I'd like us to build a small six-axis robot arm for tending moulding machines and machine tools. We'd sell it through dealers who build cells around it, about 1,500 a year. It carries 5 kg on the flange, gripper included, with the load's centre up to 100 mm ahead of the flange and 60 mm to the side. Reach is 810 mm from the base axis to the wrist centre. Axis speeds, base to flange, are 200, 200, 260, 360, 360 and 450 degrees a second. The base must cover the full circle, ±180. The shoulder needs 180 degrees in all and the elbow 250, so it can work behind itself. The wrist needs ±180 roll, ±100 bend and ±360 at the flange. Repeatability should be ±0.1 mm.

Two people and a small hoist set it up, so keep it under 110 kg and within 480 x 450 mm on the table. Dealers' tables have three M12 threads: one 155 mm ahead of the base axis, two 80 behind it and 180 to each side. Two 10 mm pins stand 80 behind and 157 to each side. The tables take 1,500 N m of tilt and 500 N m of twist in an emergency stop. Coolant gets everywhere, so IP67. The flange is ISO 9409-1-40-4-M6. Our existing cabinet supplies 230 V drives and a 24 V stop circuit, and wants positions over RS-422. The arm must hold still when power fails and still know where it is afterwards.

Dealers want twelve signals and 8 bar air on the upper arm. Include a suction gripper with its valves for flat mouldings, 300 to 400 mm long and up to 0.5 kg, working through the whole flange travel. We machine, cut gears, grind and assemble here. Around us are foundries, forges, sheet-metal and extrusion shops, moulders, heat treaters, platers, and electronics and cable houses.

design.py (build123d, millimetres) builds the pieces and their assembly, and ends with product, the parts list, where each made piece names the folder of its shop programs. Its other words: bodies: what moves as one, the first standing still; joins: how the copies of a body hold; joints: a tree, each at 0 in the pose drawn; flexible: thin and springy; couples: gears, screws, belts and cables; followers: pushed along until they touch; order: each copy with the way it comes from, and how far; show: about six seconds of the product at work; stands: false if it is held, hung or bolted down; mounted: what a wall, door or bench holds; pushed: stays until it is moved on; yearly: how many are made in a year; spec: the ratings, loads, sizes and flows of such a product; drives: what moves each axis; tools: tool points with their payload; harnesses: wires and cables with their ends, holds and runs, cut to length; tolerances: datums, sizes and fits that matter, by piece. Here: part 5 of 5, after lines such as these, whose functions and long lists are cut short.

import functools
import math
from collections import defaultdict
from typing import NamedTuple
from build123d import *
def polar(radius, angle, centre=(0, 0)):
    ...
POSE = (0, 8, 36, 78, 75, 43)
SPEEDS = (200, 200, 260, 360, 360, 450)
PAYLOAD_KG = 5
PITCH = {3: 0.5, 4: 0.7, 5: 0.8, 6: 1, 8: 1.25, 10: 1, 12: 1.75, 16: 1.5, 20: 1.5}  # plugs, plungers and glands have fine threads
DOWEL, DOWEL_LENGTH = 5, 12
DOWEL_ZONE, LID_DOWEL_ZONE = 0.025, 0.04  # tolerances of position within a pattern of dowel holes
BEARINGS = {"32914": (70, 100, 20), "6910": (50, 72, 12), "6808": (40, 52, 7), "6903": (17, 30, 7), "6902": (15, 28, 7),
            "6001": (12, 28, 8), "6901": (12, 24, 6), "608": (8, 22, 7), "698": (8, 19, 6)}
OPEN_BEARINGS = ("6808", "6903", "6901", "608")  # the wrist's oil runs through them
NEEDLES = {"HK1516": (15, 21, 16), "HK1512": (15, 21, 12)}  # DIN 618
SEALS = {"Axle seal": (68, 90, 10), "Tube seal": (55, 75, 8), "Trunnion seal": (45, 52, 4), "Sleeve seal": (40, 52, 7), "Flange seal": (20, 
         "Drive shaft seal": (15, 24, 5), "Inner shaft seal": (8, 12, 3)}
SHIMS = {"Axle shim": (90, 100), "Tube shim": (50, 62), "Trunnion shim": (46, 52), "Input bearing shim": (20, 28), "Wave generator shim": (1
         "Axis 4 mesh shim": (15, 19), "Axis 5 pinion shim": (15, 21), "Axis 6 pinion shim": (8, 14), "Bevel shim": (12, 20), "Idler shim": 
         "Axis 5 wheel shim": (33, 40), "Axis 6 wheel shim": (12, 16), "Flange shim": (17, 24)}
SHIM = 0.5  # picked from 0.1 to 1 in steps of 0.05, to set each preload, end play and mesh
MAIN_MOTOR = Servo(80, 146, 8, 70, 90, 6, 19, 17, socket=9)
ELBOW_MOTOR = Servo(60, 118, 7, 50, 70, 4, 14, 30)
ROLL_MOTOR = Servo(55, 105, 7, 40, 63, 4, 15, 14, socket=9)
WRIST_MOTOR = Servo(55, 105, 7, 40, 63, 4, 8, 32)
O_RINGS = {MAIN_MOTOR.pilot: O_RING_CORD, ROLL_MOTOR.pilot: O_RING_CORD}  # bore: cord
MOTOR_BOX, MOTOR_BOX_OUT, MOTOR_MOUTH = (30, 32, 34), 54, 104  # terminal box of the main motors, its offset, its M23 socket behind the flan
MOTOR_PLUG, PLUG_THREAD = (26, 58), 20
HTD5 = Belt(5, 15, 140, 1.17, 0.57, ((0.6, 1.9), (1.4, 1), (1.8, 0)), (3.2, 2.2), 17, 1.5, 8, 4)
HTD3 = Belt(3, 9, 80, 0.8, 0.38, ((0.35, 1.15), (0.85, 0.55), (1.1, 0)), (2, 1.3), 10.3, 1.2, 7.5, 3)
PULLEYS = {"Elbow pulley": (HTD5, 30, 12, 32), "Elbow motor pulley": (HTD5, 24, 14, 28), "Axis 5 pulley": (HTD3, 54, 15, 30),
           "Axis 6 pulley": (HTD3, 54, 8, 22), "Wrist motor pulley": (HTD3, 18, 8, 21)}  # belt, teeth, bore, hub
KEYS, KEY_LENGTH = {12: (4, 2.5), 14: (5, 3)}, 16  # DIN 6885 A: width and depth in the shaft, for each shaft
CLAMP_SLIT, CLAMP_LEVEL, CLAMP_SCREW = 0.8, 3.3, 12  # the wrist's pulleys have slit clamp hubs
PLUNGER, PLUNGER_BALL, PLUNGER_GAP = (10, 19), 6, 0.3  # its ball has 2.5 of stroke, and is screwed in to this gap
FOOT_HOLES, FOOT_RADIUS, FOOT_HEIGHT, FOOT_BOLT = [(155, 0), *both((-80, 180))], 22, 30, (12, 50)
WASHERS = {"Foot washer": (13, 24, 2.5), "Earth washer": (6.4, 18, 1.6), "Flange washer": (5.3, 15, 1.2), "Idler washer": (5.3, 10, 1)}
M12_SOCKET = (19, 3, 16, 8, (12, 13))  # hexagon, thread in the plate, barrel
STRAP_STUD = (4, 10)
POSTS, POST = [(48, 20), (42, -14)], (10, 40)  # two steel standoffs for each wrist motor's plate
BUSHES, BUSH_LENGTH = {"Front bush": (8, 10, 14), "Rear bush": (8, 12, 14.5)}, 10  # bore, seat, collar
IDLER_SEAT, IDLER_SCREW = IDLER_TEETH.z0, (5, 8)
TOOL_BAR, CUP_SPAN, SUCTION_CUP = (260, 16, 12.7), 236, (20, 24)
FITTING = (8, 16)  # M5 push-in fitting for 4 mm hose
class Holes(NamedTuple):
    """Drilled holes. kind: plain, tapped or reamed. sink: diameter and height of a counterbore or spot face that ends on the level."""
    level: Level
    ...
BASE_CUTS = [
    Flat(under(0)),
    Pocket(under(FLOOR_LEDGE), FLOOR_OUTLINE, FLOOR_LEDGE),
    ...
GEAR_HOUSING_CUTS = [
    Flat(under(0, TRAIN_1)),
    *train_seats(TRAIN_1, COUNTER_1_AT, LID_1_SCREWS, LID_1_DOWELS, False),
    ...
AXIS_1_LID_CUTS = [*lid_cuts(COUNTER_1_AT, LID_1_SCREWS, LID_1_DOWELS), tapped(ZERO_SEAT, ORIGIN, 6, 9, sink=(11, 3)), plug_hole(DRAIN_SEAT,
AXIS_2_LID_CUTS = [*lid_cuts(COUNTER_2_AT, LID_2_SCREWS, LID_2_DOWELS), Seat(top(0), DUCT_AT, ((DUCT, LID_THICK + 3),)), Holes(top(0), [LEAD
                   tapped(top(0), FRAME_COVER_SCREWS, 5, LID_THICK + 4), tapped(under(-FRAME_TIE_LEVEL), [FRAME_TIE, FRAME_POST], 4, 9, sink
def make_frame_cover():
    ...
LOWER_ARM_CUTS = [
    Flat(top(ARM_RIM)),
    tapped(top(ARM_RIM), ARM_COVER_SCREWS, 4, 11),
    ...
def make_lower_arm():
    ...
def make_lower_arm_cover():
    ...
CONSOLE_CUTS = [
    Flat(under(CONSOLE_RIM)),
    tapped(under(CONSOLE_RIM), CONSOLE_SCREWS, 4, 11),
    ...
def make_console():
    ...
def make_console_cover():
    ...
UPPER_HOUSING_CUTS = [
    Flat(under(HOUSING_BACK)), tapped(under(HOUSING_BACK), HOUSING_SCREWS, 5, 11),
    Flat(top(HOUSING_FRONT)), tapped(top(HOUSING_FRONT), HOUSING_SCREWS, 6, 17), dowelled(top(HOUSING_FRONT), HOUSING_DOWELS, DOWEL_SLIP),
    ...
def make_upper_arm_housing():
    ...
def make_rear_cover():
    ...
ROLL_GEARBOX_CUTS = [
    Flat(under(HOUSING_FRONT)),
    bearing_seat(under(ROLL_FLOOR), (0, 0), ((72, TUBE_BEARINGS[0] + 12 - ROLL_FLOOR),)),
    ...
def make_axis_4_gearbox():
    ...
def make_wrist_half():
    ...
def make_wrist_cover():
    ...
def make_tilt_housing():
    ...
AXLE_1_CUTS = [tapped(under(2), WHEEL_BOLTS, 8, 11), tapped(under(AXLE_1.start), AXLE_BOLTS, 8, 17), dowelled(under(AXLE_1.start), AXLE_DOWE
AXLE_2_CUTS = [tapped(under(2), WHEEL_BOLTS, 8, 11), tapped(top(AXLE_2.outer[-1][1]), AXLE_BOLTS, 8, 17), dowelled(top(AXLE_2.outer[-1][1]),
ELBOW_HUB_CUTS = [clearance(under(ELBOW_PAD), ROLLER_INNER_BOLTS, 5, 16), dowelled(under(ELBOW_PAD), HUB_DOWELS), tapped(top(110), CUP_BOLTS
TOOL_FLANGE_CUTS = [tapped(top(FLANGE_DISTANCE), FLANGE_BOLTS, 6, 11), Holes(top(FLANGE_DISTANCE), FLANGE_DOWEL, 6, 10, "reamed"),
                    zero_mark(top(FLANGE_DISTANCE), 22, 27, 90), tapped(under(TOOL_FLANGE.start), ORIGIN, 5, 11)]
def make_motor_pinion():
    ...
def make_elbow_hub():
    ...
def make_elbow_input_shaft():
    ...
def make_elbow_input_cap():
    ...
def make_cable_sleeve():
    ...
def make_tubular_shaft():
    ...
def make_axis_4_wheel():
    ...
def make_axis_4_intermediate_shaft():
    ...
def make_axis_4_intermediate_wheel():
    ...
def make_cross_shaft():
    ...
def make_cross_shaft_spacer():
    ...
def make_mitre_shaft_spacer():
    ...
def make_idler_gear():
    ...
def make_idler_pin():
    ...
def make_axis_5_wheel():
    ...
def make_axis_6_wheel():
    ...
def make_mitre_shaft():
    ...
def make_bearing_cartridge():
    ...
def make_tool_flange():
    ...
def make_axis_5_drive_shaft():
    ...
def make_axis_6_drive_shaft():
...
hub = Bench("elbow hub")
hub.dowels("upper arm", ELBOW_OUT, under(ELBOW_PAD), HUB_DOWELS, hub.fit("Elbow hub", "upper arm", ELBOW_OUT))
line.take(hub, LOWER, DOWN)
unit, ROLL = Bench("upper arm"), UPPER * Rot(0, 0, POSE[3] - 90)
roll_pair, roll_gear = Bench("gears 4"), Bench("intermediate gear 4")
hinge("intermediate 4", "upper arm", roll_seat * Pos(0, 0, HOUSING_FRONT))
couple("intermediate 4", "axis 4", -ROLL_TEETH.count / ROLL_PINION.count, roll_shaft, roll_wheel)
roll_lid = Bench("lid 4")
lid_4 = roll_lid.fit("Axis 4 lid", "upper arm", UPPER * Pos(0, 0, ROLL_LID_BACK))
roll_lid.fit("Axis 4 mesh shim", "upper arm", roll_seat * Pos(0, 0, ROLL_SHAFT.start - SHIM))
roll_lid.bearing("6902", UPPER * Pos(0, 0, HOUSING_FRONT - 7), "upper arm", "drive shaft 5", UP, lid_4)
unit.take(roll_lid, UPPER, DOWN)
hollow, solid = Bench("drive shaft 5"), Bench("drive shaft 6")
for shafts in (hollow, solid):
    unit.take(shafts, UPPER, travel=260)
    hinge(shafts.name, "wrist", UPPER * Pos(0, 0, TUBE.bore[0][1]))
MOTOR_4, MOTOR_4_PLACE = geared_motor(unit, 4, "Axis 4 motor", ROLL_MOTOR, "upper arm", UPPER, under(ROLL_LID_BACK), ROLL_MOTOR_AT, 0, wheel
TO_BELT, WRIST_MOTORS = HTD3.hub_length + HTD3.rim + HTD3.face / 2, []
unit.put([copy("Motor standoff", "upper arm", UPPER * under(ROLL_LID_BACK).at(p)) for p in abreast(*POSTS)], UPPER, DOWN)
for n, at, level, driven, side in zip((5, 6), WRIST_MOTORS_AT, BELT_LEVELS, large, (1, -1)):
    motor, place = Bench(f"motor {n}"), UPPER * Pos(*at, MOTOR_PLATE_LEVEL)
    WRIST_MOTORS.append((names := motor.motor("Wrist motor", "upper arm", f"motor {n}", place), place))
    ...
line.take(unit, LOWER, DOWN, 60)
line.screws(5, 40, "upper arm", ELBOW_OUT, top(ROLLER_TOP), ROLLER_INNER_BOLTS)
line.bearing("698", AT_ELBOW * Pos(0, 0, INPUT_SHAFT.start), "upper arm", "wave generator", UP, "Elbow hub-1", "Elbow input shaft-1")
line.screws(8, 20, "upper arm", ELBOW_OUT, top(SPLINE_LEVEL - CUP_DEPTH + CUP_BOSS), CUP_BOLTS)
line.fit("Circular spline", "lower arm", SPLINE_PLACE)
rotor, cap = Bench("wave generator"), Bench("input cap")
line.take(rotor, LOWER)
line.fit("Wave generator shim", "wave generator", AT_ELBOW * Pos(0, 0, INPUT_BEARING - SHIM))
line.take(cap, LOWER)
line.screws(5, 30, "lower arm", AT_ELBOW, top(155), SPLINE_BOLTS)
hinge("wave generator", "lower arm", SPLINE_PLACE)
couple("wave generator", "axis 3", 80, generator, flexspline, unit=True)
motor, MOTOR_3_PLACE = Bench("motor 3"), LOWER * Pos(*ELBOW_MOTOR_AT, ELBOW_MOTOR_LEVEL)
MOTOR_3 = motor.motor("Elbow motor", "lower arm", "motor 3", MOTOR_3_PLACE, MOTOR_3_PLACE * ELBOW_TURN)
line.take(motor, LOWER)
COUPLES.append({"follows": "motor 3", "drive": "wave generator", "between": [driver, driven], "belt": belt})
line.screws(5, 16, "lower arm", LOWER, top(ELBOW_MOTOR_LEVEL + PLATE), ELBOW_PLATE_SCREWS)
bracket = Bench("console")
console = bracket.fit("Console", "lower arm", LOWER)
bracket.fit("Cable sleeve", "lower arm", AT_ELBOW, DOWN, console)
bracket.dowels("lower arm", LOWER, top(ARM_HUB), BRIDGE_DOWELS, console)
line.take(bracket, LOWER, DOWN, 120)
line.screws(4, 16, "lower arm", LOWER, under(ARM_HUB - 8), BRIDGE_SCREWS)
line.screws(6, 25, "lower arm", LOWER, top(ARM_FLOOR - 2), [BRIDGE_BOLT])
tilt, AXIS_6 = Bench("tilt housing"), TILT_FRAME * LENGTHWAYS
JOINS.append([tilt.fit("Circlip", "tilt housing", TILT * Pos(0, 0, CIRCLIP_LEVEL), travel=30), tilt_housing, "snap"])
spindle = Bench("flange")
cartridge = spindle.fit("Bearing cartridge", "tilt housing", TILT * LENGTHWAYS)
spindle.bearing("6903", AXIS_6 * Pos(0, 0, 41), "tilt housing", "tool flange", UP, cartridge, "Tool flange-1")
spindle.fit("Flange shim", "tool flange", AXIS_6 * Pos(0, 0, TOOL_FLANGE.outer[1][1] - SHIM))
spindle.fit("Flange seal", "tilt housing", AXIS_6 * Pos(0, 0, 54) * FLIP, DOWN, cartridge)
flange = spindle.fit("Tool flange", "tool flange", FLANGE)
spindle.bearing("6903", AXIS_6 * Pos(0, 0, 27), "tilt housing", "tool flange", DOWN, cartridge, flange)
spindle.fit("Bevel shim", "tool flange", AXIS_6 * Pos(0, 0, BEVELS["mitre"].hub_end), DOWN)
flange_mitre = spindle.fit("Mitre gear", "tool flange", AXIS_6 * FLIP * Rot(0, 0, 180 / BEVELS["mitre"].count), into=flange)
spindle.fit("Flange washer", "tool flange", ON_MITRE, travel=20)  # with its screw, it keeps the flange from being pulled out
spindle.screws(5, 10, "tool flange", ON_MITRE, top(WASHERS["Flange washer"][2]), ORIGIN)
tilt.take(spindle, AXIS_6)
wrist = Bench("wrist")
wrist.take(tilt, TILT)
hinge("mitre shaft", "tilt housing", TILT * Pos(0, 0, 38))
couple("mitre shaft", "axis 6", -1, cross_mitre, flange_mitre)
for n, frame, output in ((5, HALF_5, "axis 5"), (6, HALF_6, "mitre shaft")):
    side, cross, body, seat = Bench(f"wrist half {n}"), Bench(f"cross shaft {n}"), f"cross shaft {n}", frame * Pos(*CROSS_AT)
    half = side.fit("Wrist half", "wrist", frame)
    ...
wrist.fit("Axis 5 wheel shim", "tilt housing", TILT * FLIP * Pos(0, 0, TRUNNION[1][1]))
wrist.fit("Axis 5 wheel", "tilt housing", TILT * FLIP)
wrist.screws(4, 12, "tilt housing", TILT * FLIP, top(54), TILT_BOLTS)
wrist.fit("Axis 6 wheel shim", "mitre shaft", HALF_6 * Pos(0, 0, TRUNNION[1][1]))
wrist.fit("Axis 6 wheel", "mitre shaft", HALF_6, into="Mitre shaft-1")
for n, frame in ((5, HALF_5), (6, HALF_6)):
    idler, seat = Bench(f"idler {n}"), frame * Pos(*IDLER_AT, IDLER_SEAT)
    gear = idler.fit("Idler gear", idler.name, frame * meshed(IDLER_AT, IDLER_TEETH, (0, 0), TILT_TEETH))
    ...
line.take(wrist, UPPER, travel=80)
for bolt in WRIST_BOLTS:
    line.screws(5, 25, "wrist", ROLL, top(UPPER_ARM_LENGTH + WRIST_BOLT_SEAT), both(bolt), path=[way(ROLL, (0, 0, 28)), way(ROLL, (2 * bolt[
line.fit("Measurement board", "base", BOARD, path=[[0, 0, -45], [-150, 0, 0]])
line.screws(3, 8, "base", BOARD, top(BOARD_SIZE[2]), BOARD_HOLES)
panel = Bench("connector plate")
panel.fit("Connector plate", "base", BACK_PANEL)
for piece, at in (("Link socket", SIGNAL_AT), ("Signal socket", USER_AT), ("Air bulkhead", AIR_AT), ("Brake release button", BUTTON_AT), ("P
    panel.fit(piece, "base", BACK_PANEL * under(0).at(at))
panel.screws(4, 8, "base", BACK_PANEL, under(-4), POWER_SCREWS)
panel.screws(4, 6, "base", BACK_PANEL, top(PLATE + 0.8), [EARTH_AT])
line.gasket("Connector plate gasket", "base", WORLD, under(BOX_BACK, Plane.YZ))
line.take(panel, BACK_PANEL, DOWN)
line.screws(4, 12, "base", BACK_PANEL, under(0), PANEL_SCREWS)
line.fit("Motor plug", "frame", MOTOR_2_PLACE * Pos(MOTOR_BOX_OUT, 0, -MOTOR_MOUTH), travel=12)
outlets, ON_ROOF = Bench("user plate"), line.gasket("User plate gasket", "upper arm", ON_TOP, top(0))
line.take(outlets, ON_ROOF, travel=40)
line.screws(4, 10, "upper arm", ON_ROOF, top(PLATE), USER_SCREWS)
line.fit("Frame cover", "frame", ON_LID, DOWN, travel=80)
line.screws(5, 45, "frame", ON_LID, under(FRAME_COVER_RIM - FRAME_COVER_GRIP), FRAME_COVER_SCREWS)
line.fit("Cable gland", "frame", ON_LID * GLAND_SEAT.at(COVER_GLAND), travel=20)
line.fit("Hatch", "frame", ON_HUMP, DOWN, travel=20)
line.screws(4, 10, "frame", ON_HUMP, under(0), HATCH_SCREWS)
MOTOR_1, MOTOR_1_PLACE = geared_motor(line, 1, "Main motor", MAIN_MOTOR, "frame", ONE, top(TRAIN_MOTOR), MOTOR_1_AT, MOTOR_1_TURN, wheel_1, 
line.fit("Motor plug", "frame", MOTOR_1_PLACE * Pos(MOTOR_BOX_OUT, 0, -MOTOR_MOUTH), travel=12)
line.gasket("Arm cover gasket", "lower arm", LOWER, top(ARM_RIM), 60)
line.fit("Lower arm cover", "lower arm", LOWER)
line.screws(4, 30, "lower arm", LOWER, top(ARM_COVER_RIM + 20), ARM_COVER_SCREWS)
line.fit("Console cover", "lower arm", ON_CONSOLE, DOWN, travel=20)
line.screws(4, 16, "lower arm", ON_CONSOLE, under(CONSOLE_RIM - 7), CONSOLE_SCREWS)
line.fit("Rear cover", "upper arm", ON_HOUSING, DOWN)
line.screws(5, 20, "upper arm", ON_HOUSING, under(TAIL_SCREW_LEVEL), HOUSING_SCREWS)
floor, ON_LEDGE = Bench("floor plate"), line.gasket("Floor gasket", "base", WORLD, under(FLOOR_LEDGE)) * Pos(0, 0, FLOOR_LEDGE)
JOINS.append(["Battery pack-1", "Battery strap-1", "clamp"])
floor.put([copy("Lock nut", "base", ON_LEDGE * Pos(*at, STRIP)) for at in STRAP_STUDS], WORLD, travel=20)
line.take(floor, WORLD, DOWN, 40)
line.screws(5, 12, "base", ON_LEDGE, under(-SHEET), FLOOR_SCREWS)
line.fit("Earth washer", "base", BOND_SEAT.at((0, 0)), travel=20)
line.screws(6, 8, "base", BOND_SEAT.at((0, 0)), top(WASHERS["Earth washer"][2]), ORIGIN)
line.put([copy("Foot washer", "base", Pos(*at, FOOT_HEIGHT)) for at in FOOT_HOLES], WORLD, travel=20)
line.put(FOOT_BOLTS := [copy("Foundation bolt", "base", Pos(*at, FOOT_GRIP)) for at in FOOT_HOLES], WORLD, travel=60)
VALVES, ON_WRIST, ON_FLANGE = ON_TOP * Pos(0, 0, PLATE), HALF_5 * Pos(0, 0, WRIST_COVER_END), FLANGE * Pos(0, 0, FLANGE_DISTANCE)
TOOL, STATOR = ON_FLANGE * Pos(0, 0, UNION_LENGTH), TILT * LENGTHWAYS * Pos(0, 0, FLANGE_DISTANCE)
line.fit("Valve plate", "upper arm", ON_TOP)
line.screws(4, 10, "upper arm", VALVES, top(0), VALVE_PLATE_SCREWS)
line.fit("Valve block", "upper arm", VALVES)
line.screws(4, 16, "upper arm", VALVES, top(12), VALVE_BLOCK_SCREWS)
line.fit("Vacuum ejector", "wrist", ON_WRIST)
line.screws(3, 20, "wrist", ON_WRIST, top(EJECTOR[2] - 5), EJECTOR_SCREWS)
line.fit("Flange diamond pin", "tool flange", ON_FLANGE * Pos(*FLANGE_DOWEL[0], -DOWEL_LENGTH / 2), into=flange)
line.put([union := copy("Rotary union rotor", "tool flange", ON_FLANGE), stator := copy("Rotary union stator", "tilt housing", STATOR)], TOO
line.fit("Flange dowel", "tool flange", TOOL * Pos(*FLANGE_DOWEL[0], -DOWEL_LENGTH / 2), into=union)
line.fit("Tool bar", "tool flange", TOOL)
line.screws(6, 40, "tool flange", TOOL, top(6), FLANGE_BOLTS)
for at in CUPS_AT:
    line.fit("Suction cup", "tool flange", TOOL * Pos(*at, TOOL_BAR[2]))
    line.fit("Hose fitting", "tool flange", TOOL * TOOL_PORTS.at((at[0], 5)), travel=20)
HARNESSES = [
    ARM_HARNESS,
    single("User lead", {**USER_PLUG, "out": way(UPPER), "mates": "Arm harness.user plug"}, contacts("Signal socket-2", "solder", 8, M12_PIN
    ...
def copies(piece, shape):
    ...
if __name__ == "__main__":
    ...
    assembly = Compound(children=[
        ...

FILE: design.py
        *copies("Main motor shaft", make_motor_shaft(MAIN_MOTOR)),  # Main motor shaft
        *copies("Motor pinion", make_motor_pinion()),  # Motor pinion
        *copies("O-ring 70", make_o_ring(70)),  # O-ring 70
        *copies("Lower arm", make_lower_arm()),  # Lower arm
        *copies("Damper", make_damper()),  # Damper
        *copies("Compression limiter", make_compression_limiter()),  # Compression limiter
        *copies("Axis 3 stop pin", make_pin(*PINS["Axis 3 stop pin"])),  # Axis 3 stop pin
        *copies("Crossed roller bearing outer ring", make_roller_bearing("outer")),  # Crossed roller bearing outer ring
        *copies("Crossed roller bearing inner ring", make_roller_bearing("inner")),  # Crossed roller bearing inner ring
        *copies("Elbow hub", make_elbow_hub()),  # Elbow hub
        *copies("Axis 4 gearbox", make_axis_4_gearbox()),  # Axis 4 gearbox
        *copies("Bearing 6910 outer ring", make_bearing("6910", "outer")),  # Bearing 6910 outer ring
        *copies("Bearing 6910 inner ring", make_bearing("6910", "inner")),  # Bearing 6910 inner ring
        *copies("Tube seal", make_seal("Tube seal")),  # Tube seal
        *copies("Tubular shaft", make_tubular_shaft()),  # Tubular shaft
        *copies("Bearing 698 outer ring", make_bearing("698", "outer")),  # Bearing 698 outer ring
        *copies("Bearing 698 inner ring", make_bearing("698", "inner")),  # Bearing 698 inner ring
        *copies("Tube shim", make_ring(*SHIMS["Tube shim"], SHIM)),  # Tube shim
        *copies("Axis 4 wheel", make_axis_4_wheel()),  # Axis 4 wheel
        *copies("Axis 4 intermediate shaft", make_axis_4_intermediate_shaft()),  # Axis 4 intermediate shaft
        *copies("Axis 4 intermediate wheel", make_axis_4_intermediate_wheel()),  # Axis 4 intermediate wheel
        *copies("Axis 4 lid", make_axis_4_lid()),  # Axis 4 lid
        *copies("Bearing 6902 outer ring", make_bearing("6902", "outer")),  # Bearing 6902 outer ring
        *copies("Bearing 6902 inner ring", make_bearing("6902", "inner")),  # Bearing 6902 inner ring
        *copies("Drive shaft seal", make_seal("Drive shaft seal")),  # Drive shaft seal
        *copies("Axis 5 drive shaft", make_axis_5_drive_shaft()),  # Axis 5 drive shaft
        *copies("Axis 5 bevel pinion", make_axis_5_bevel_pinion()),  # Axis 5 bevel pinion
        *copies("Inner shaft seal", make_seal("Inner shaft seal")),  # Inner shaft seal
        *copies("Front bush", make_bush("Front bush")),  # Front bush
        *copies("Rear bush", make_bush("Rear bush")),  # Rear bush
        *copies("Axis 6 drive shaft", make_axis_6_drive_shaft()),  # Axis 6 drive shaft
        *copies("Axis 6 bevel pinion", make_axis_6_bevel_pinion()),  # Axis 6 bevel pinion
        *copies("Axis 5 pulley", make_pulley("Axis 5 pulley")),  # Axis 5 pulley
        *copies("Axis 6 pulley", make_pulley("Axis 6 pulley")),  # Axis 6 pulley
        *copies("Axis 4 motor", make_motor(ROLL_MOTOR)),  # Axis 4 motor
        *copies("Axis 4 motor shaft", make_motor_shaft(ROLL_MOTOR)),  # Axis 4 motor shaft
        *copies("O-ring 40", make_o_ring(40)),  # O-ring 40
        *copies("Wrist motor plate", make_wrist_motor_plate()),  # Wrist motor plate
        *copies("Wrist motor", make_motor(WRIST_MOTOR)),  # Wrist motor
        *copies("Wrist motor shaft", make_motor_shaft(WRIST_MOTOR)),  # Wrist motor shaft
        *copies("Wrist motor pulley", make_pulley("Wrist motor pulley")),  # Wrist motor pulley
        *copies("Motor standoff", make_motor_standoff()),  # Motor standoff
        *copies("Wrist belt", make_belt(HTD3, PULLEYS["Axis 5 pulley"][1], PULLEYS["Wrist motor pulley"][1])),  # Wrist belt
        *copies("Upper arm housing", make_upper_arm_housing()),  # Upper arm housing
        *copies("Sleeve seal", make_seal("Sleeve seal")),  # Sleeve seal
        *copies("Flexspline", make_flexspline()),  # Flexspline
        *copies("Circular spline", make_circular_spline()),  # Circular spline
        *copies("Elbow input shaft", make_elbow_input_shaft()),  # Elbow input shaft
        *copies("Key 5", make_key(5)),  # Key 5
        *copies("Key 4", make_key(4)),  # Key 4
        *copies("Wave generator", make_wave_generator()),  # Wave generator
        *copies("Wave generator shim", make_ring(*SHIMS["Wave generator shim"], SHIM)),  # Wave generator shim
        *copies("Elbow input cap", make_elbow_input_cap()),  # Elbow input cap
        *copies("Input bearing shim", make_ring(*SHIMS["Input bearing shim"], SHIM)),  # Input bearing shim
        *copies("Elbow pulley", make_pulley("Elbow pulley")),  # Elbow pulley
        *copies("Set screw M4", make_set_screw(4)),  # Set screw M4
        *copies("Elbow motor", make_motor(ELBOW_MOTOR)),  # Elbow motor
        *copies("Elbow motor shaft", make_motor_shaft(ELBOW_MOTOR)),  # Elbow motor shaft
        *copies("Elbow motor plate", make_elbow_motor_plate()),  # Elbow motor plate
        *copies("Elbow motor pulley", make_pulley("Elbow motor pulley")),  # Elbow motor pulley
        *copies("Elbow belt", make_belt(HTD5, PULLEYS["Elbow pulley"][1], PULLEYS["Elbow motor pulley"][1])),  # Elbow belt
        *copies("Console", make_console()),  # Console
        *copies("Cable sleeve", make_cable_sleeve()),  # Cable sleeve
        *copies("Tilt housing", make_tilt_housing()),  # Tilt housing
        *copies("Bearing 6901 outer ring", make_bearing("6901", "outer")),  # Bearing 6901 outer ring
        *copies("Bearing 6901 inner ring", make_bearing("6901", "inner")),  # Bearing 6901 inner ring
        *copies("Circlip", make_circlip()),  # Circlip
        *copies("Mitre shaft spacer", make_mitre_shaft_spacer()),  # Mitre shaft spacer
        *copies("Mitre gear", make_mitre_gear()),  # Mitre gear
        *copies("Mitre shaft", make_mitre_shaft()),  # Mitre shaft
        *copies("Bearing cartridge", make_bearing_cartridge()),  # Bearing cartridge
        *copies("Bearing 6903 outer ring", make_bearing("6903", "outer")),  # Bearing 6903 outer ring
        *copies("Bearing 6903 inner ring", make_bearing("6903", "inner")),  # Bearing 6903 inner ring
        *copies("Flange shim", make_ring(*SHIMS["Flange shim"], SHIM)),  # Flange shim
        *copies("Flange seal", make_seal("Flange seal")),  # Flange seal
        *copies("Tool flange", make_tool_flange()),  # Tool flange
        *copies("Wrist half", make_wrist_half()),  # Wrist half
        *copies("Trunnion shim", make_ring(*SHIMS["Trunnion shim"], SHIM)),  # Trunnion shim
        *copies("Axis 4 mesh shim", make_ring(*SHIMS["Axis 4 mesh shim"], SHIM)),  # Axis 4 mesh shim
        *copies("Axis 5 pinion shim", make_ring(*SHIMS["Axis 5 pinion shim"], SHIM)),  # Axis 5 pinion shim
        *copies("Axis 6 pinion shim", make_ring(*SHIMS["Axis 6 pinion shim"], SHIM)),  # Axis 6 pinion shim
        *copies("Bevel shim", make_ring(*SHIMS["Bevel shim"], SHIM)),  # Bevel shim
        *copies("Idler shim", make_ring(*SHIMS["Idler shim"], SHIM)),  # Idler shim
        *copies("Axis 5 wheel shim", make_ring(*SHIMS["Axis 5 wheel shim"], SHIM)),  # Axis 5 wheel shim
        *copies("Axis 6 wheel shim", make_ring(*SHIMS["Axis 6 wheel shim"], SHIM)),  # Axis 6 wheel shim
        *copies("Bearing 6808 outer ring", make_bearing("6808", "outer")),  # Bearing 6808 outer ring
        *copies("Bearing 6808 inner ring", make_bearing("6808", "inner")),  # Bearing 6808 inner ring
        *copies("Trunnion seal", make_seal("Trunnion seal")),  # Trunnion seal
        *copies("Cross shaft", make_cross_shaft()),  # Cross shaft
        *copies("Cross shaft spacer", make_cross_shaft_spacer()),  # Cross shaft spacer
        *copies("Axis 5 bevel wheel", make_axis_5_bevel_wheel()),  # Axis 5 bevel wheel
        *copies("Idler pin", make_idler_pin()),  # Idler pin
        *copies("Bearing 608 outer ring", make_bearing("608", "outer")),  # Bearing 608 outer ring
        *copies("Bearing 608 inner ring", make_bearing("608", "inner")),  # Bearing 608 inner ring
        *copies("Idler gear", make_idler_gear()),  # Idler gear
        *copies("Idler washer", make_ring(*WASHERS["Idler washer"])),  # Idler washer
        *copies("Idler screw", make_button_screw(*IDLER_SCREW)),  # Idler screw
        *copies("Damper pin", make_damper_pin()),  # Damper pin
        *copies("Axis 6 bevel wheel", make_axis_6_bevel_wheel()),  # Axis 6 bevel wheel
        *copies("Axis 5 wheel", make_axis_5_wheel()),  # Axis 5 wheel
        *copies("Axis 6 wheel", make_axis_6_wheel()),  # Axis 6 wheel
        *copies("Wrist cover", make_wrist_cover()),  # Wrist cover
        *copies("Measurement board", make_measurement_board()),  # Measurement board
        *copies("Connector plate", make_connector_plate()),  # Connector plate
        *copies("Link socket", make_hexagon(*M12_SOCKET)),  # Link socket
        *copies("Signal socket", make_hexagon(*M12_SOCKET)),  # Signal socket
        *copies("Air bulkhead", make_hexagon(13, 4, 10, 9, (11, 13), 4)),  # Air bulkhead
        *copies("Brake release button", make_hexagon(19, 3, 16, 8, (13, 6), inner=(13, 12))),  # Brake release button
        *copies("Power socket", make_power_socket()),  # Power socket
        *copies("Connector plate gasket", make_connector_plate_gasket()),  # Connector plate gasket
        *copies("Motor plug", make_motor_plug()),  # Motor plug
        *copies("User plate gasket", make_user_plate_gasket()),  # User plate gasket
        *copies("User plate", make_user_plate()),  # User plate
        *copies("Air elbow", make_hexagon(13, 4, 10, 9, (11, 13), inner=(8.5, 18))),  # Air elbow
        *copies("Frame cover gasket", make_frame_cover_gasket()),  # Frame cover gasket
        *copies("Frame cover", make_frame_cover()),  # Frame cover
        *copies("Hatch gasket", make_hatch_gasket()),  # Hatch gasket
        *copies("Hatch", make_hatch()),  # Hatch
        *copies("Arm cover gasket", make_arm_cover_gasket()),  # Arm cover gasket
        *copies("Lower arm cover", make_lower_arm_cover()),  # Lower arm cover
        *copies("Console gasket", make_console_gasket()),  # Console gasket
        *copies("Console cover", make_console_cover()),  # Console cover
        *copies("Rear cover gasket", make_rear_cover_gasket()),  # Rear cover gasket
        *copies("Rear cover", make_rear_cover()),  # Rear cover
        *copies("Floor gasket", make_floor_gasket()),  # Floor gasket
        *copies("Floor plate", make_floor_plate()),  # Floor plate
        *copies("Foot washer", make_ring(*WASHERS["Foot washer"])),  # Foot washer
        *copies("Earth washer", make_ring(*WASHERS["Earth washer"])),  # Earth washer
        *copies("Flange washer", make_ring(*WASHERS["Flange washer"])),  # Flange washer
        *copies("Clinch stud", make_pin(*STRAP_STUD)),  # Clinch stud
        *copies("Battery pack", make_battery_pack()),  # Battery pack
        *copies("Battery strap", make_battery_strap()),  # Battery strap
        *copies("Lock nut", make_lock_nut()),  # Lock nut
        *copies("Valve plate", make_valve_plate()),  # Valve plate
        *copies("Valve block", make_valve_block()),  # Valve block
        *copies("Vacuum ejector", make_vacuum_ejector()),  # Vacuum ejector
        *copies("Flange diamond pin", make_diamond_pin(DIAMOND_PINS["Flange diamond pin"])),  # Flange diamond pin
        *copies("Flange dowel", make_pin(*PINS["Flange dowel"])),  # Flange dowel
        *copies("Rotary union rotor", make_rotary_union_rotor()),  # Rotary union rotor
        *copies("Rotary union stator", make_rotary_union_stator()),  # Rotary union stator
        *copies("Tool bar", make_tool_bar()),  # Tool bar
        *copies("Suction cup", make_suction_cup()),  # Suction cup
        *copies("Hose fitting", make_hexagon(9, 5, 5, 4, FITTING, 2.5)),  # Hose fitting
        *copies("Screw M4x10", make_screw(4, 10)),  # Screw M4x10
        *copies("Screw M8x16", make_screw(8, 16)),  # Screw M8x16
        *copies("Screw M6x16", make_screw(6, 16)),  # Screw M6x16
        *copies("Screw M6x6", make_screw(6, 6)),  # Screw M6x6
        *copies("Screw M6x8", make_screw(6, 8)),  # Screw M6x8
        *copies("Screw M8x30", make_screw(8, 30)),  # Screw M8x30
        *copies("Screw M8x25", make_screw(8, 25)),  # Screw M8x25
        *copies("Screw M4x14", make_screw(4, 14)),  # Screw M4x14
        *copies("Screw M5x20", make_screw(5, 20)),  # Screw M5x20
        *copies("Screw M4x12", make_screw(4, 12)),  # Screw M4x12
        *copies("Screw M4x20", make_screw(4, 20)),  # Screw M4x20
        *copies("Screw M6x35", make_screw(6, 35)),  # Screw M6x35
        *copies("Screw M5x40", make_screw(5, 40)),  # Screw M5x40
        *copies("Screw M5x16", make_screw(5, 16)),  # Screw M5x16
        *copies("Screw M5x30", make_screw(5, 30)),  # Screw M5x30
        *copies("Screw M4x16", make_screw(4, 16)),  # Screw M4x16
        *copies("Screw M3x10", make_screw(3, 10)),  # Screw M3x10
        *copies("Screw M4x30", make_screw(4, 30)),  # Screw M4x30
        *copies("Screw M3x16", make_screw(3, 16)),  # Screw M3x16
        *copies("Screw M5x25", make_screw(5, 25)),  # Screw M5x25
        *copies("Screw M3x8", make_screw(3, 8)),  # Screw M3x8
        *copies("Screw M4x8", make_screw(4, 8)),  # Screw M4x8
        *copies("Screw M4x6", make_screw(4, 6)),  # Screw M4x6
        *copies("Screw M5x45", make_screw(5, 45)),  # Screw M5x45
        *copies("Screw M5x12", make_screw(5, 12)),  # Screw M5x12
        *copies("Screw M3x20", make_screw(3, 20)),  # Screw M3x20
        *copies("Screw M6x40", make_screw(6, 40)),  # Screw M6x40
        *copies("Screw M8x20", make_screw(8, 20)),  # Screw M8x20
        *copies("Screw M3x12", make_screw(3, 12)),  # Screw M3x12
        *copies("Screw M6x25", make_screw(6, 25)),  # Screw M6x25
        *copies("Screw M5x10", make_screw(5, 10)),  # Screw M5x10
        *copies("Foundation bolt", make_foundation_bolt()),  # Foundation bolt
    ])


# ======== Product

IRON, ALLOY, GEAR_STEEL, SHAFT_STEEL = "ductile iron", "aluminium A356", "case-hardening steel 16MnCr5", "alloy steel 42CrMo4"
MADE = {
    (IRON, ORANGE): ("Base", "Gear housing", "Tilt housing"),
    (ALLOY, ORANGE): ("Axis 1 lid", "Axis 2 lid", "Frame cover", "Lower arm", "Lower arm cover", "Console", "Console cover", "Upper arm housing", "Rear cover",
                      "Axis 4 gearbox", "Wrist half", "Wrist cover"),
    ("aluminium 5052-H32", ORANGE): ("Hatch",),
    (GEAR_STEEL, "ground steel"): ("Final wheel", "Intermediate shaft", "Intermediate wheel", "Motor pinion", "Axis 4 wheel", "Axis 4 intermediate shaft",
                                   "Axis 4 intermediate wheel", "Cross shaft", "Idler gear", "Axis 5 wheel", "Axis 6 wheel",
                                   "Axis 5 bevel pinion", "Axis 5 bevel wheel", "Axis 6 bevel pinion", "Axis 6 bevel wheel", "Mitre gear"),
    (SHAFT_STEEL, "bright steel"): ("Axis 1 axle", "Axis 2 axle", "Elbow hub", "Elbow input shaft", "Axis 5 drive shaft", "Axis 6 drive shaft", "Idler pin", "Mitre shaft", "Tool flange",
                                    "Cable sleeve"),
    (SHAFT_STEEL, ORANGE): ("Tubular shaft", "Bearing cartridge"),
    ("free-cutting steel 11SMnPb30", "bright steel"): ("Cross shaft spacer", "Mitre shaft spacer"),
    ("aluminium 6061-T6", "aluminium"): ("Elbow input cap", "Axis 4 lid", "Tool bar"),
    ("aluminium 5052-H32", "aluminium"): ("Connector plate", "Floor plate", "User plate", "Valve plate"),
    ("stainless steel 304", "stainless steel"): ("Battery strap",),
    ("mild steel S235", "zinc steel"): ("Elbow motor plate", "Wrist motor plate", "Stop shoe"),
    ("TPU", "black rubber"): ("Damper", "Damper pin", "Stop sleeve", "Shoe sleeve"),
    ("rubber NBR", "black rubber"): ("Arm cover gasket", "Console gasket", "Rear cover gasket", "Frame cover gasket", "Hatch gasket", "Connector plate gasket", "User plate gasket", "Floor gasket"),
    ("FR4", "green plastic"): ("Measurement board",),
}


def folder(piece):
    return piece.lower().replace(" ", "_")


def buy(piece, name, material, finish, grams, **more):
    BOUGHT[piece] = {"bought": name, "material": material, "finish": finish, "grams": grams, **more}


def male(size, length):
    return [{"male": True, "d": size, "pitch": PITCH[size], "from": [0, 0, 0], "to": [0, 0, -length]}]


for kind, (bore, outer, width) in BEARINGS.items():
    cup_share = 0.3 if kind == "32914" else 0.5
    for part in ("outer", "inner"):
        name = f"{'taper roller' if kind == '32914' else 'open ball' if kind in OPEN_BEARINGS else 'sealed ball'} bearing {kind}, {bore} x {outer} x {width}"
        buy(f"Bearing {kind} {part} ring", name, "bearing steel", "ground steel", round((outer**2 - bore**2) * width * 0.0044 * (cup_share if part == "outer" else 1 - cup_share), 1))
for kind, (bore, outer, width) in NEEDLES.items():
    for part, material, share in (("cup", "case-hardened sheet steel", 0.51), ("needles", "bearing steel", 0.42)):
        buy(f"Bearing {kind} {part}", f"drawn cup needle bearing {kind}, {bore} x {outer} x {width}", material, "ground steel", round(share * width, 1))
for piece, sizes in SEALS.items():
    buy(piece, "rotary shaft seal {} x {} x {}, nbr".format(*sizes), "rubber", "black rubber", round((sizes[1] ** 2 - sizes[0] ** 2) * sizes[2] * 0.0016, 1))
for piece, rating, grams in (("Main motor", "900 W, 2.9 N m, 4 A, IP67, oil-tight shaft", 3700), ("Elbow motor", "400 W, 1.27 N m, 2.4 A", 1700),
                             ("Axis 4 motor", "200 W, 0.64 N m, 1.4 A, pinion socket, oil-tight shaft", 1150), ("Wrist motor", "200 W, 0.64 N m, 1.4 A", 1150)):
    name = f"AC servo motor 230 V {rating}, 3000 rpm (5000 at most), with resolver and 24 V spring brake"
    buy(piece, name, "steel", ORANGE if piece == "Main motor" else "black paint", 0.78 * grams)
    buy(piece + " shaft", name, "steel", "bright steel", 0.22 * grams)
for piece, (belt, count, bore, hub) in PULLEYS.items():
    x = clamp_seat(bore).origin.X
    spans = [([*polar(bore / 2, a), belt.hub_length / 2], [*polar(hub / 2, a), belt.hub_length / 2]) for a in (0, 90)] if belt is HTD5 else [([x, 0, CLAMP_LEVEL], [x, -hub / 2, CLAMP_LEVEL])]
    buy(piece, f"timing pulley HTD {belt.pitch}M, {count} teeth, {belt.width} mm belt, bore {bore}, {'keyway' if belt is HTD5 else 'clamp hub'}", "aluminium 6061", "aluminium",
        round((count * belt.pitch) ** 2 * belt.face / 3400), threads=[{"male": False, "d": belt.screw, "pitch": PITCH[belt.screw], "from": a, "to": b} for a, b in spans])
BOUGHT[f"Set screw M{HTD5.screw}"] = {"bought": f"ISO4026 M{HTD5.screw}x{HTD5.screw + 1}"}
for piece, belt, grams in (("Elbow belt", HTD5, 36), ("Wrist belt", HTD3, 5)):
    buy(piece, f"timing belt round-tooth {belt.pitch} mm, {belt.width} wide, endless, {belt.pitch * belt.teeth} long, {belt.teeth} teeth", "rubber", "black rubber", grams, flexible=True)
for piece, grams in (("Circular spline", 445), ("Flexspline", 178), ("Wave generator", 267)):
    buy(piece, "strain wave reducer, cup component set 32, 80 to 1, 118 N m, boss drilled for 8 x M8", "alloy steel", "bright steel", grams)
for part, grams in (("outer", 620), ("inner", 380)):
    buy(f"Crossed roller bearing {part} ring", "sealed crossed roller bearing 55 x 120 x 15 with drilled rings, static 29.5 kN", "bearing steel", "ground steel", grams)
for part, grams in (("rotor", 130), ("stator", 60)):
    buy(f"Rotary union {part}", "rotary union for flange ISO 9409-1-40-4-M6, two passages, vacuum to 8 bar, push-in ports", "aluminium", "black paint", grams)
for piece, (bore, outer) in SHIMS.items():
    buy(piece, f"shim ring {bore} x {outer} x {SHIM}, steel", "steel", "bright steel", round((outer**2 - bore**2) * SHIM * 0.0062, 1))
for bore, cord in O_RINGS.items():
    BOUGHT[f"O-ring {bore}"] = {"bought": f"ORING {bore}x{cord}"}
for piece, sizes in PINS.items():
    BOUGHT[piece] = {"bought": "ISO2338 {}x{}".format(*sizes)}
buy("Axis 3 stop pin", "hardened dowel pin {} m6 x {}, steel, ISO 8734".format(*PINS["Axis 3 stop pin"]), "hardened steel, 60 HRC", "ground steel", 109)
BOUGHT.update({"Clinch stud": {"bought": "STUD M{}x{}".format(*STRAP_STUD)}, "Lock nut": {"bought": f"ISO10511 M{STRAP_STUD[0]}"}})
for piece in ("Screw M4x30", "Screw M6x35", "Screw M3x16", "Screw M5x25", "Screw M5x45"):  # painted with the covers
    BOUGHT[piece]["finish"] = ORANGE
BOUGHT.update({"Foot washer": {"bought": "ISO7089 M12"}, "Earth washer": {"bought": "ISO7093 M6"}, "Flange washer": {"bought": "ISO7093 M5"}})
BOUGHT.update({"Idler washer": {"bought": f"ISO7089 M{IDLER_SCREW[0]}"}, "Idler screw": {"bought": "ISO7380 M{}x{}".format(*IDLER_SCREW)}})
buy("Foundation bolt", "socket cap screw M{} x {}, class 8.8".format(*FOOT_BOLT), "steel", "blackened steel", 52)
for piece, d in DIAMOND_PINS.items():
    buy(piece, f"diamond locating pin {d} x {DOWEL_LENGTH}, straight, shank m6, head g6, hardened", "steel", "ground steel", round(0.0051 * d**2 * DOWEL_LENGTH, 1))
buy("Ball plunger", "ball plunger M10x1 x 19, slot, steel, 20 to 40 N", "steel", "blackened steel", 8, threads=male(*PLUNGER))
buy("Motor standoff", "hexagon standoff M5 x 40, 10 across flats, male and female", "steel", "zinc steel", 27,
    threads=[*male(5, 8), {"male": False, "d": 5, "pitch": PITCH[5], "from": [0, 0, POST[1]], "to": [0, 0, POST[1] - 10]}])
buy("Circlip", "bore circlip DIN 472 24 x 1.2, groove 25.2 x 1.3", "spring steel", "blackened steel", 1.4, flexible=True)
for width, _ in KEYS.values():
    buy(f"Key {width}", f"parallel key DIN6885 A {width} x {width} x {KEY_LENGTH}, steel C45", "steel C45", "bright steel", round(0.12 * width**2, 1))
buy("Compression limiter", "headed compression limiter for M4, 6 long", "steel", "zinc steel", 1)
for piece, (bore, outer, _) in BUSHES.items():
    buy(piece, f"flanged sintered bronze bush {bore} x {outer} x {BUSH_LENGTH + 1}", "sintered bronze", "bronze", outer - 7)
buy("Oil plug", "magnetic screw plug DIN 908 M10x1 with sealing washer", "brass", "brass", 8, threads=male(10, 8))
buy("Tie mount", "screw-on cable tie saddle, M4", "PA6", "black plastic", 2)
buy("Tie post", "hexagon standoff M4 x 60, male", "steel", "zinc steel", 20, threads=male(4, 6))
buy("Cable gland", "cable gland M16x1.5 for 10 mm conduit, IP68", "brass", ORANGE, 18, threads=male(16, 5))
buy("Motor plug", "M23 hybrid motor plug, 4 poles and earth at 630 V 30 A, 8 screened signal poles, IP67, for conduit", "zinc", ORANGE, 95, threads=male(PLUG_THREAD, 8))
BOUGHT["Main motor"]["threads"] = [{"male": False, "d": PLUG_THREAD, "pitch": PITCH[PLUG_THREAD], "from": [MOTOR_BOX_OUT, 0, -MOTOR_MOUTH], "to": [MOTOR_BOX_OUT, 0, -MOTOR_MOUTH - 10]}]
buy("Power socket", "heavy-duty panel socket 10 B, 42 poles, 250 V 10 A", "aluminium", "grey paint", 160)
buy("Link socket", "M12 panel socket, 8 poles, M16x1.5", "brass", "nickel", 20, threads=male(16, 8))
buy("Signal socket", "M12 panel socket, 12 poles, M16x1.5", "brass", "nickel", 20, threads=male(16, 8))
buy("Air bulkhead", "push-in bulkhead union M10x1 for 6 mm hose, 10 bar", "brass", "nickel", 14, threads=male(10, 9))
buy("Air elbow", "push-in bulkhead banjo M10x1 for 6 mm hose, 10 bar", "brass", "nickel", 18, threads=male(10, 9))
buy("Brake release button", "sealed push button 16 mm, 24 V 5 A", "stainless steel", "black plastic", 15, threads=male(16, 8))
buy("Battery pack", "lithium battery pack 7.2 V, 3.6 Ah, 2 primary cells with protection, three-pole plug", "plastic", "blue plastic", 60)
buy("Valve block", "manifold of three solenoid valves 24 V 1 W, 8 bar, with push-in ports", "aluminium", "aluminium", 330)
buy("Vacuum ejector", "twin vacuum ejector with silencers and push-in ports", "aluminium", "nickel", 90)
buy("Suction cup", "bellows suction cup 20 mm, M5", "silicone", "#7a1428 plastic", 9, threads=male(5, 4))
buy("Hose fitting", "push-in fitting M5 for 4 mm hose", "brass", "nickel", 4, threads=male(5, 4))


def drive(axis, motor, rated, peak, **more):
    return {"joint": f"axis {axis}", "by": motor, "rated": rated, "peak": peak, "speed": SPEEDS[axis - 1], "brake": True, **more}


def move(seconds, *angles):
    return {"move": {f"axis {n + 1}": angle - POSE[n] for n, angle in enumerate(angles)}, "seconds": seconds}


def dowel_positions(cuts, zone=DOWEL_ZONE):
    holes = [cut for cut in cuts if isinstance(cut, Holes) and cut.kind == "reamed" and cut.d <= PINS["Flange dowel"][0]]
    return {"features": [{"at": spot(cut.level.at(p), 0, 0, -cut.deep / 2), "size": "H7", "position": zone} for cut in holes for p in cut.points]}


TOLERANCES = {
    "Base": dowel_positions(BASE_CUTS), "Axis 1 axle": dowel_positions(AXLE_1_CUTS),
    "Lower arm": dowel_positions(LOWER_ARM_CUTS), "Axis 2 axle": dowel_positions(AXLE_2_CUTS),
    "Gear housing": dowel_positions(GEAR_HOUSING_CUTS, LID_DOWEL_ZONE),
    "Axis 1 lid": dowel_positions(AXIS_1_LID_CUTS, LID_DOWEL_ZONE), "Axis 2 lid": dowel_positions(AXIS_2_LID_CUTS, LID_DOWEL_ZONE),
    "Axis 4 gearbox": dowel_positions(ROLL_GEARBOX_CUTS), "Axis 4 lid": dowel_positions(AXIS_4_LID.cuts), "Upper arm housing": dowel_positions(UPPER_HOUSING_CUTS),
    "Elbow hub": dowel_positions(ELBOW_HUB_CUTS), "Console": dowel_positions(CONSOLE_CUTS), "Tool flange": dowel_positions(TOOL_FLANGE_CUTS),
}

product = {
    "name": "Six-axis industrial robot arm",
    "yearly": 1500,
    "pieces": {**{piece: {"folder": folder(piece), "material": material, "finish": finish, **({"flexible": True} if piece == "Battery strap" else {})}
                  for (material, finish), pieces in MADE.items() for piece in pieces}, **BOUGHT},
    "tolerances": TOLERANCES,
    "bodies": dict(BODIES),
    "joins": JOINS,
    "joints": JOINTS,
    "couples": COUPLES,
    "followers": [{"joint": "floating stop", "between": ["Shoe sleeve-1", "Axis 1 lid-1"], "pushed": True}],
    # Ratios 90.7, 90.7, 100, 41.6, 27 and 27. Torques are after the gearing's losses; the controller limits each current to what teeth and bearings carry
    "drives": [drive(1, MOTOR_1, 250, 470), drive(2, MOTOR_2, 250, 470), drive(3, MOTOR_3, 92, 200), drive(4, MOTOR_4, 22, 45),
               drive(5, WRIST_MOTORS[0][0], 12, 20, **{"with": "axis 4"}),
               drive(6, WRIST_MOTORS[1][0], 6, 10, **{"with": "axis 5"})],  # this motor turns with axis 4 as well
    "tools": [{"on": "Tool flange-1", "at": spot(ON_FLANGE), "payload_kg": PAYLOAD_KG}],
    "harnesses": HARNESSES,
    "order": line.steps,
    "show": [move(1.2, 45, 25, 5, 0, 60, 90), move(0.6, 45, 42, 8, 0, 40, 90), move(0.7, 45, 15, 3, 0, 72, 90), move(1.5, -140, 15, 3, 0, 72, 0),
             move(0.8, -140, 45, 5, 0, 40, 0), move(1.2, -60, -20, -30, 40, 20, 20), move(1.0, *POSE)],
    "stands": False,
    "mounted": ["Base-1", *FOOT_BOLTS],
    "spec": {"grams": 99000, "ip": 67, "mates": [["Tool flange-1", "PCD 40"]],  # 98 kg, and 1 kg of valves and tool
             "flows": [{"of": "air", "bar": 0.8, "bore": 2, "in": spot(TOOL, *at, TOOL_BAR[2] + 10), "out": spot(TOOL, at[0], TOOL_BAR[1] / 2 + 10, 5)} for at in CUPS_AT]},
}
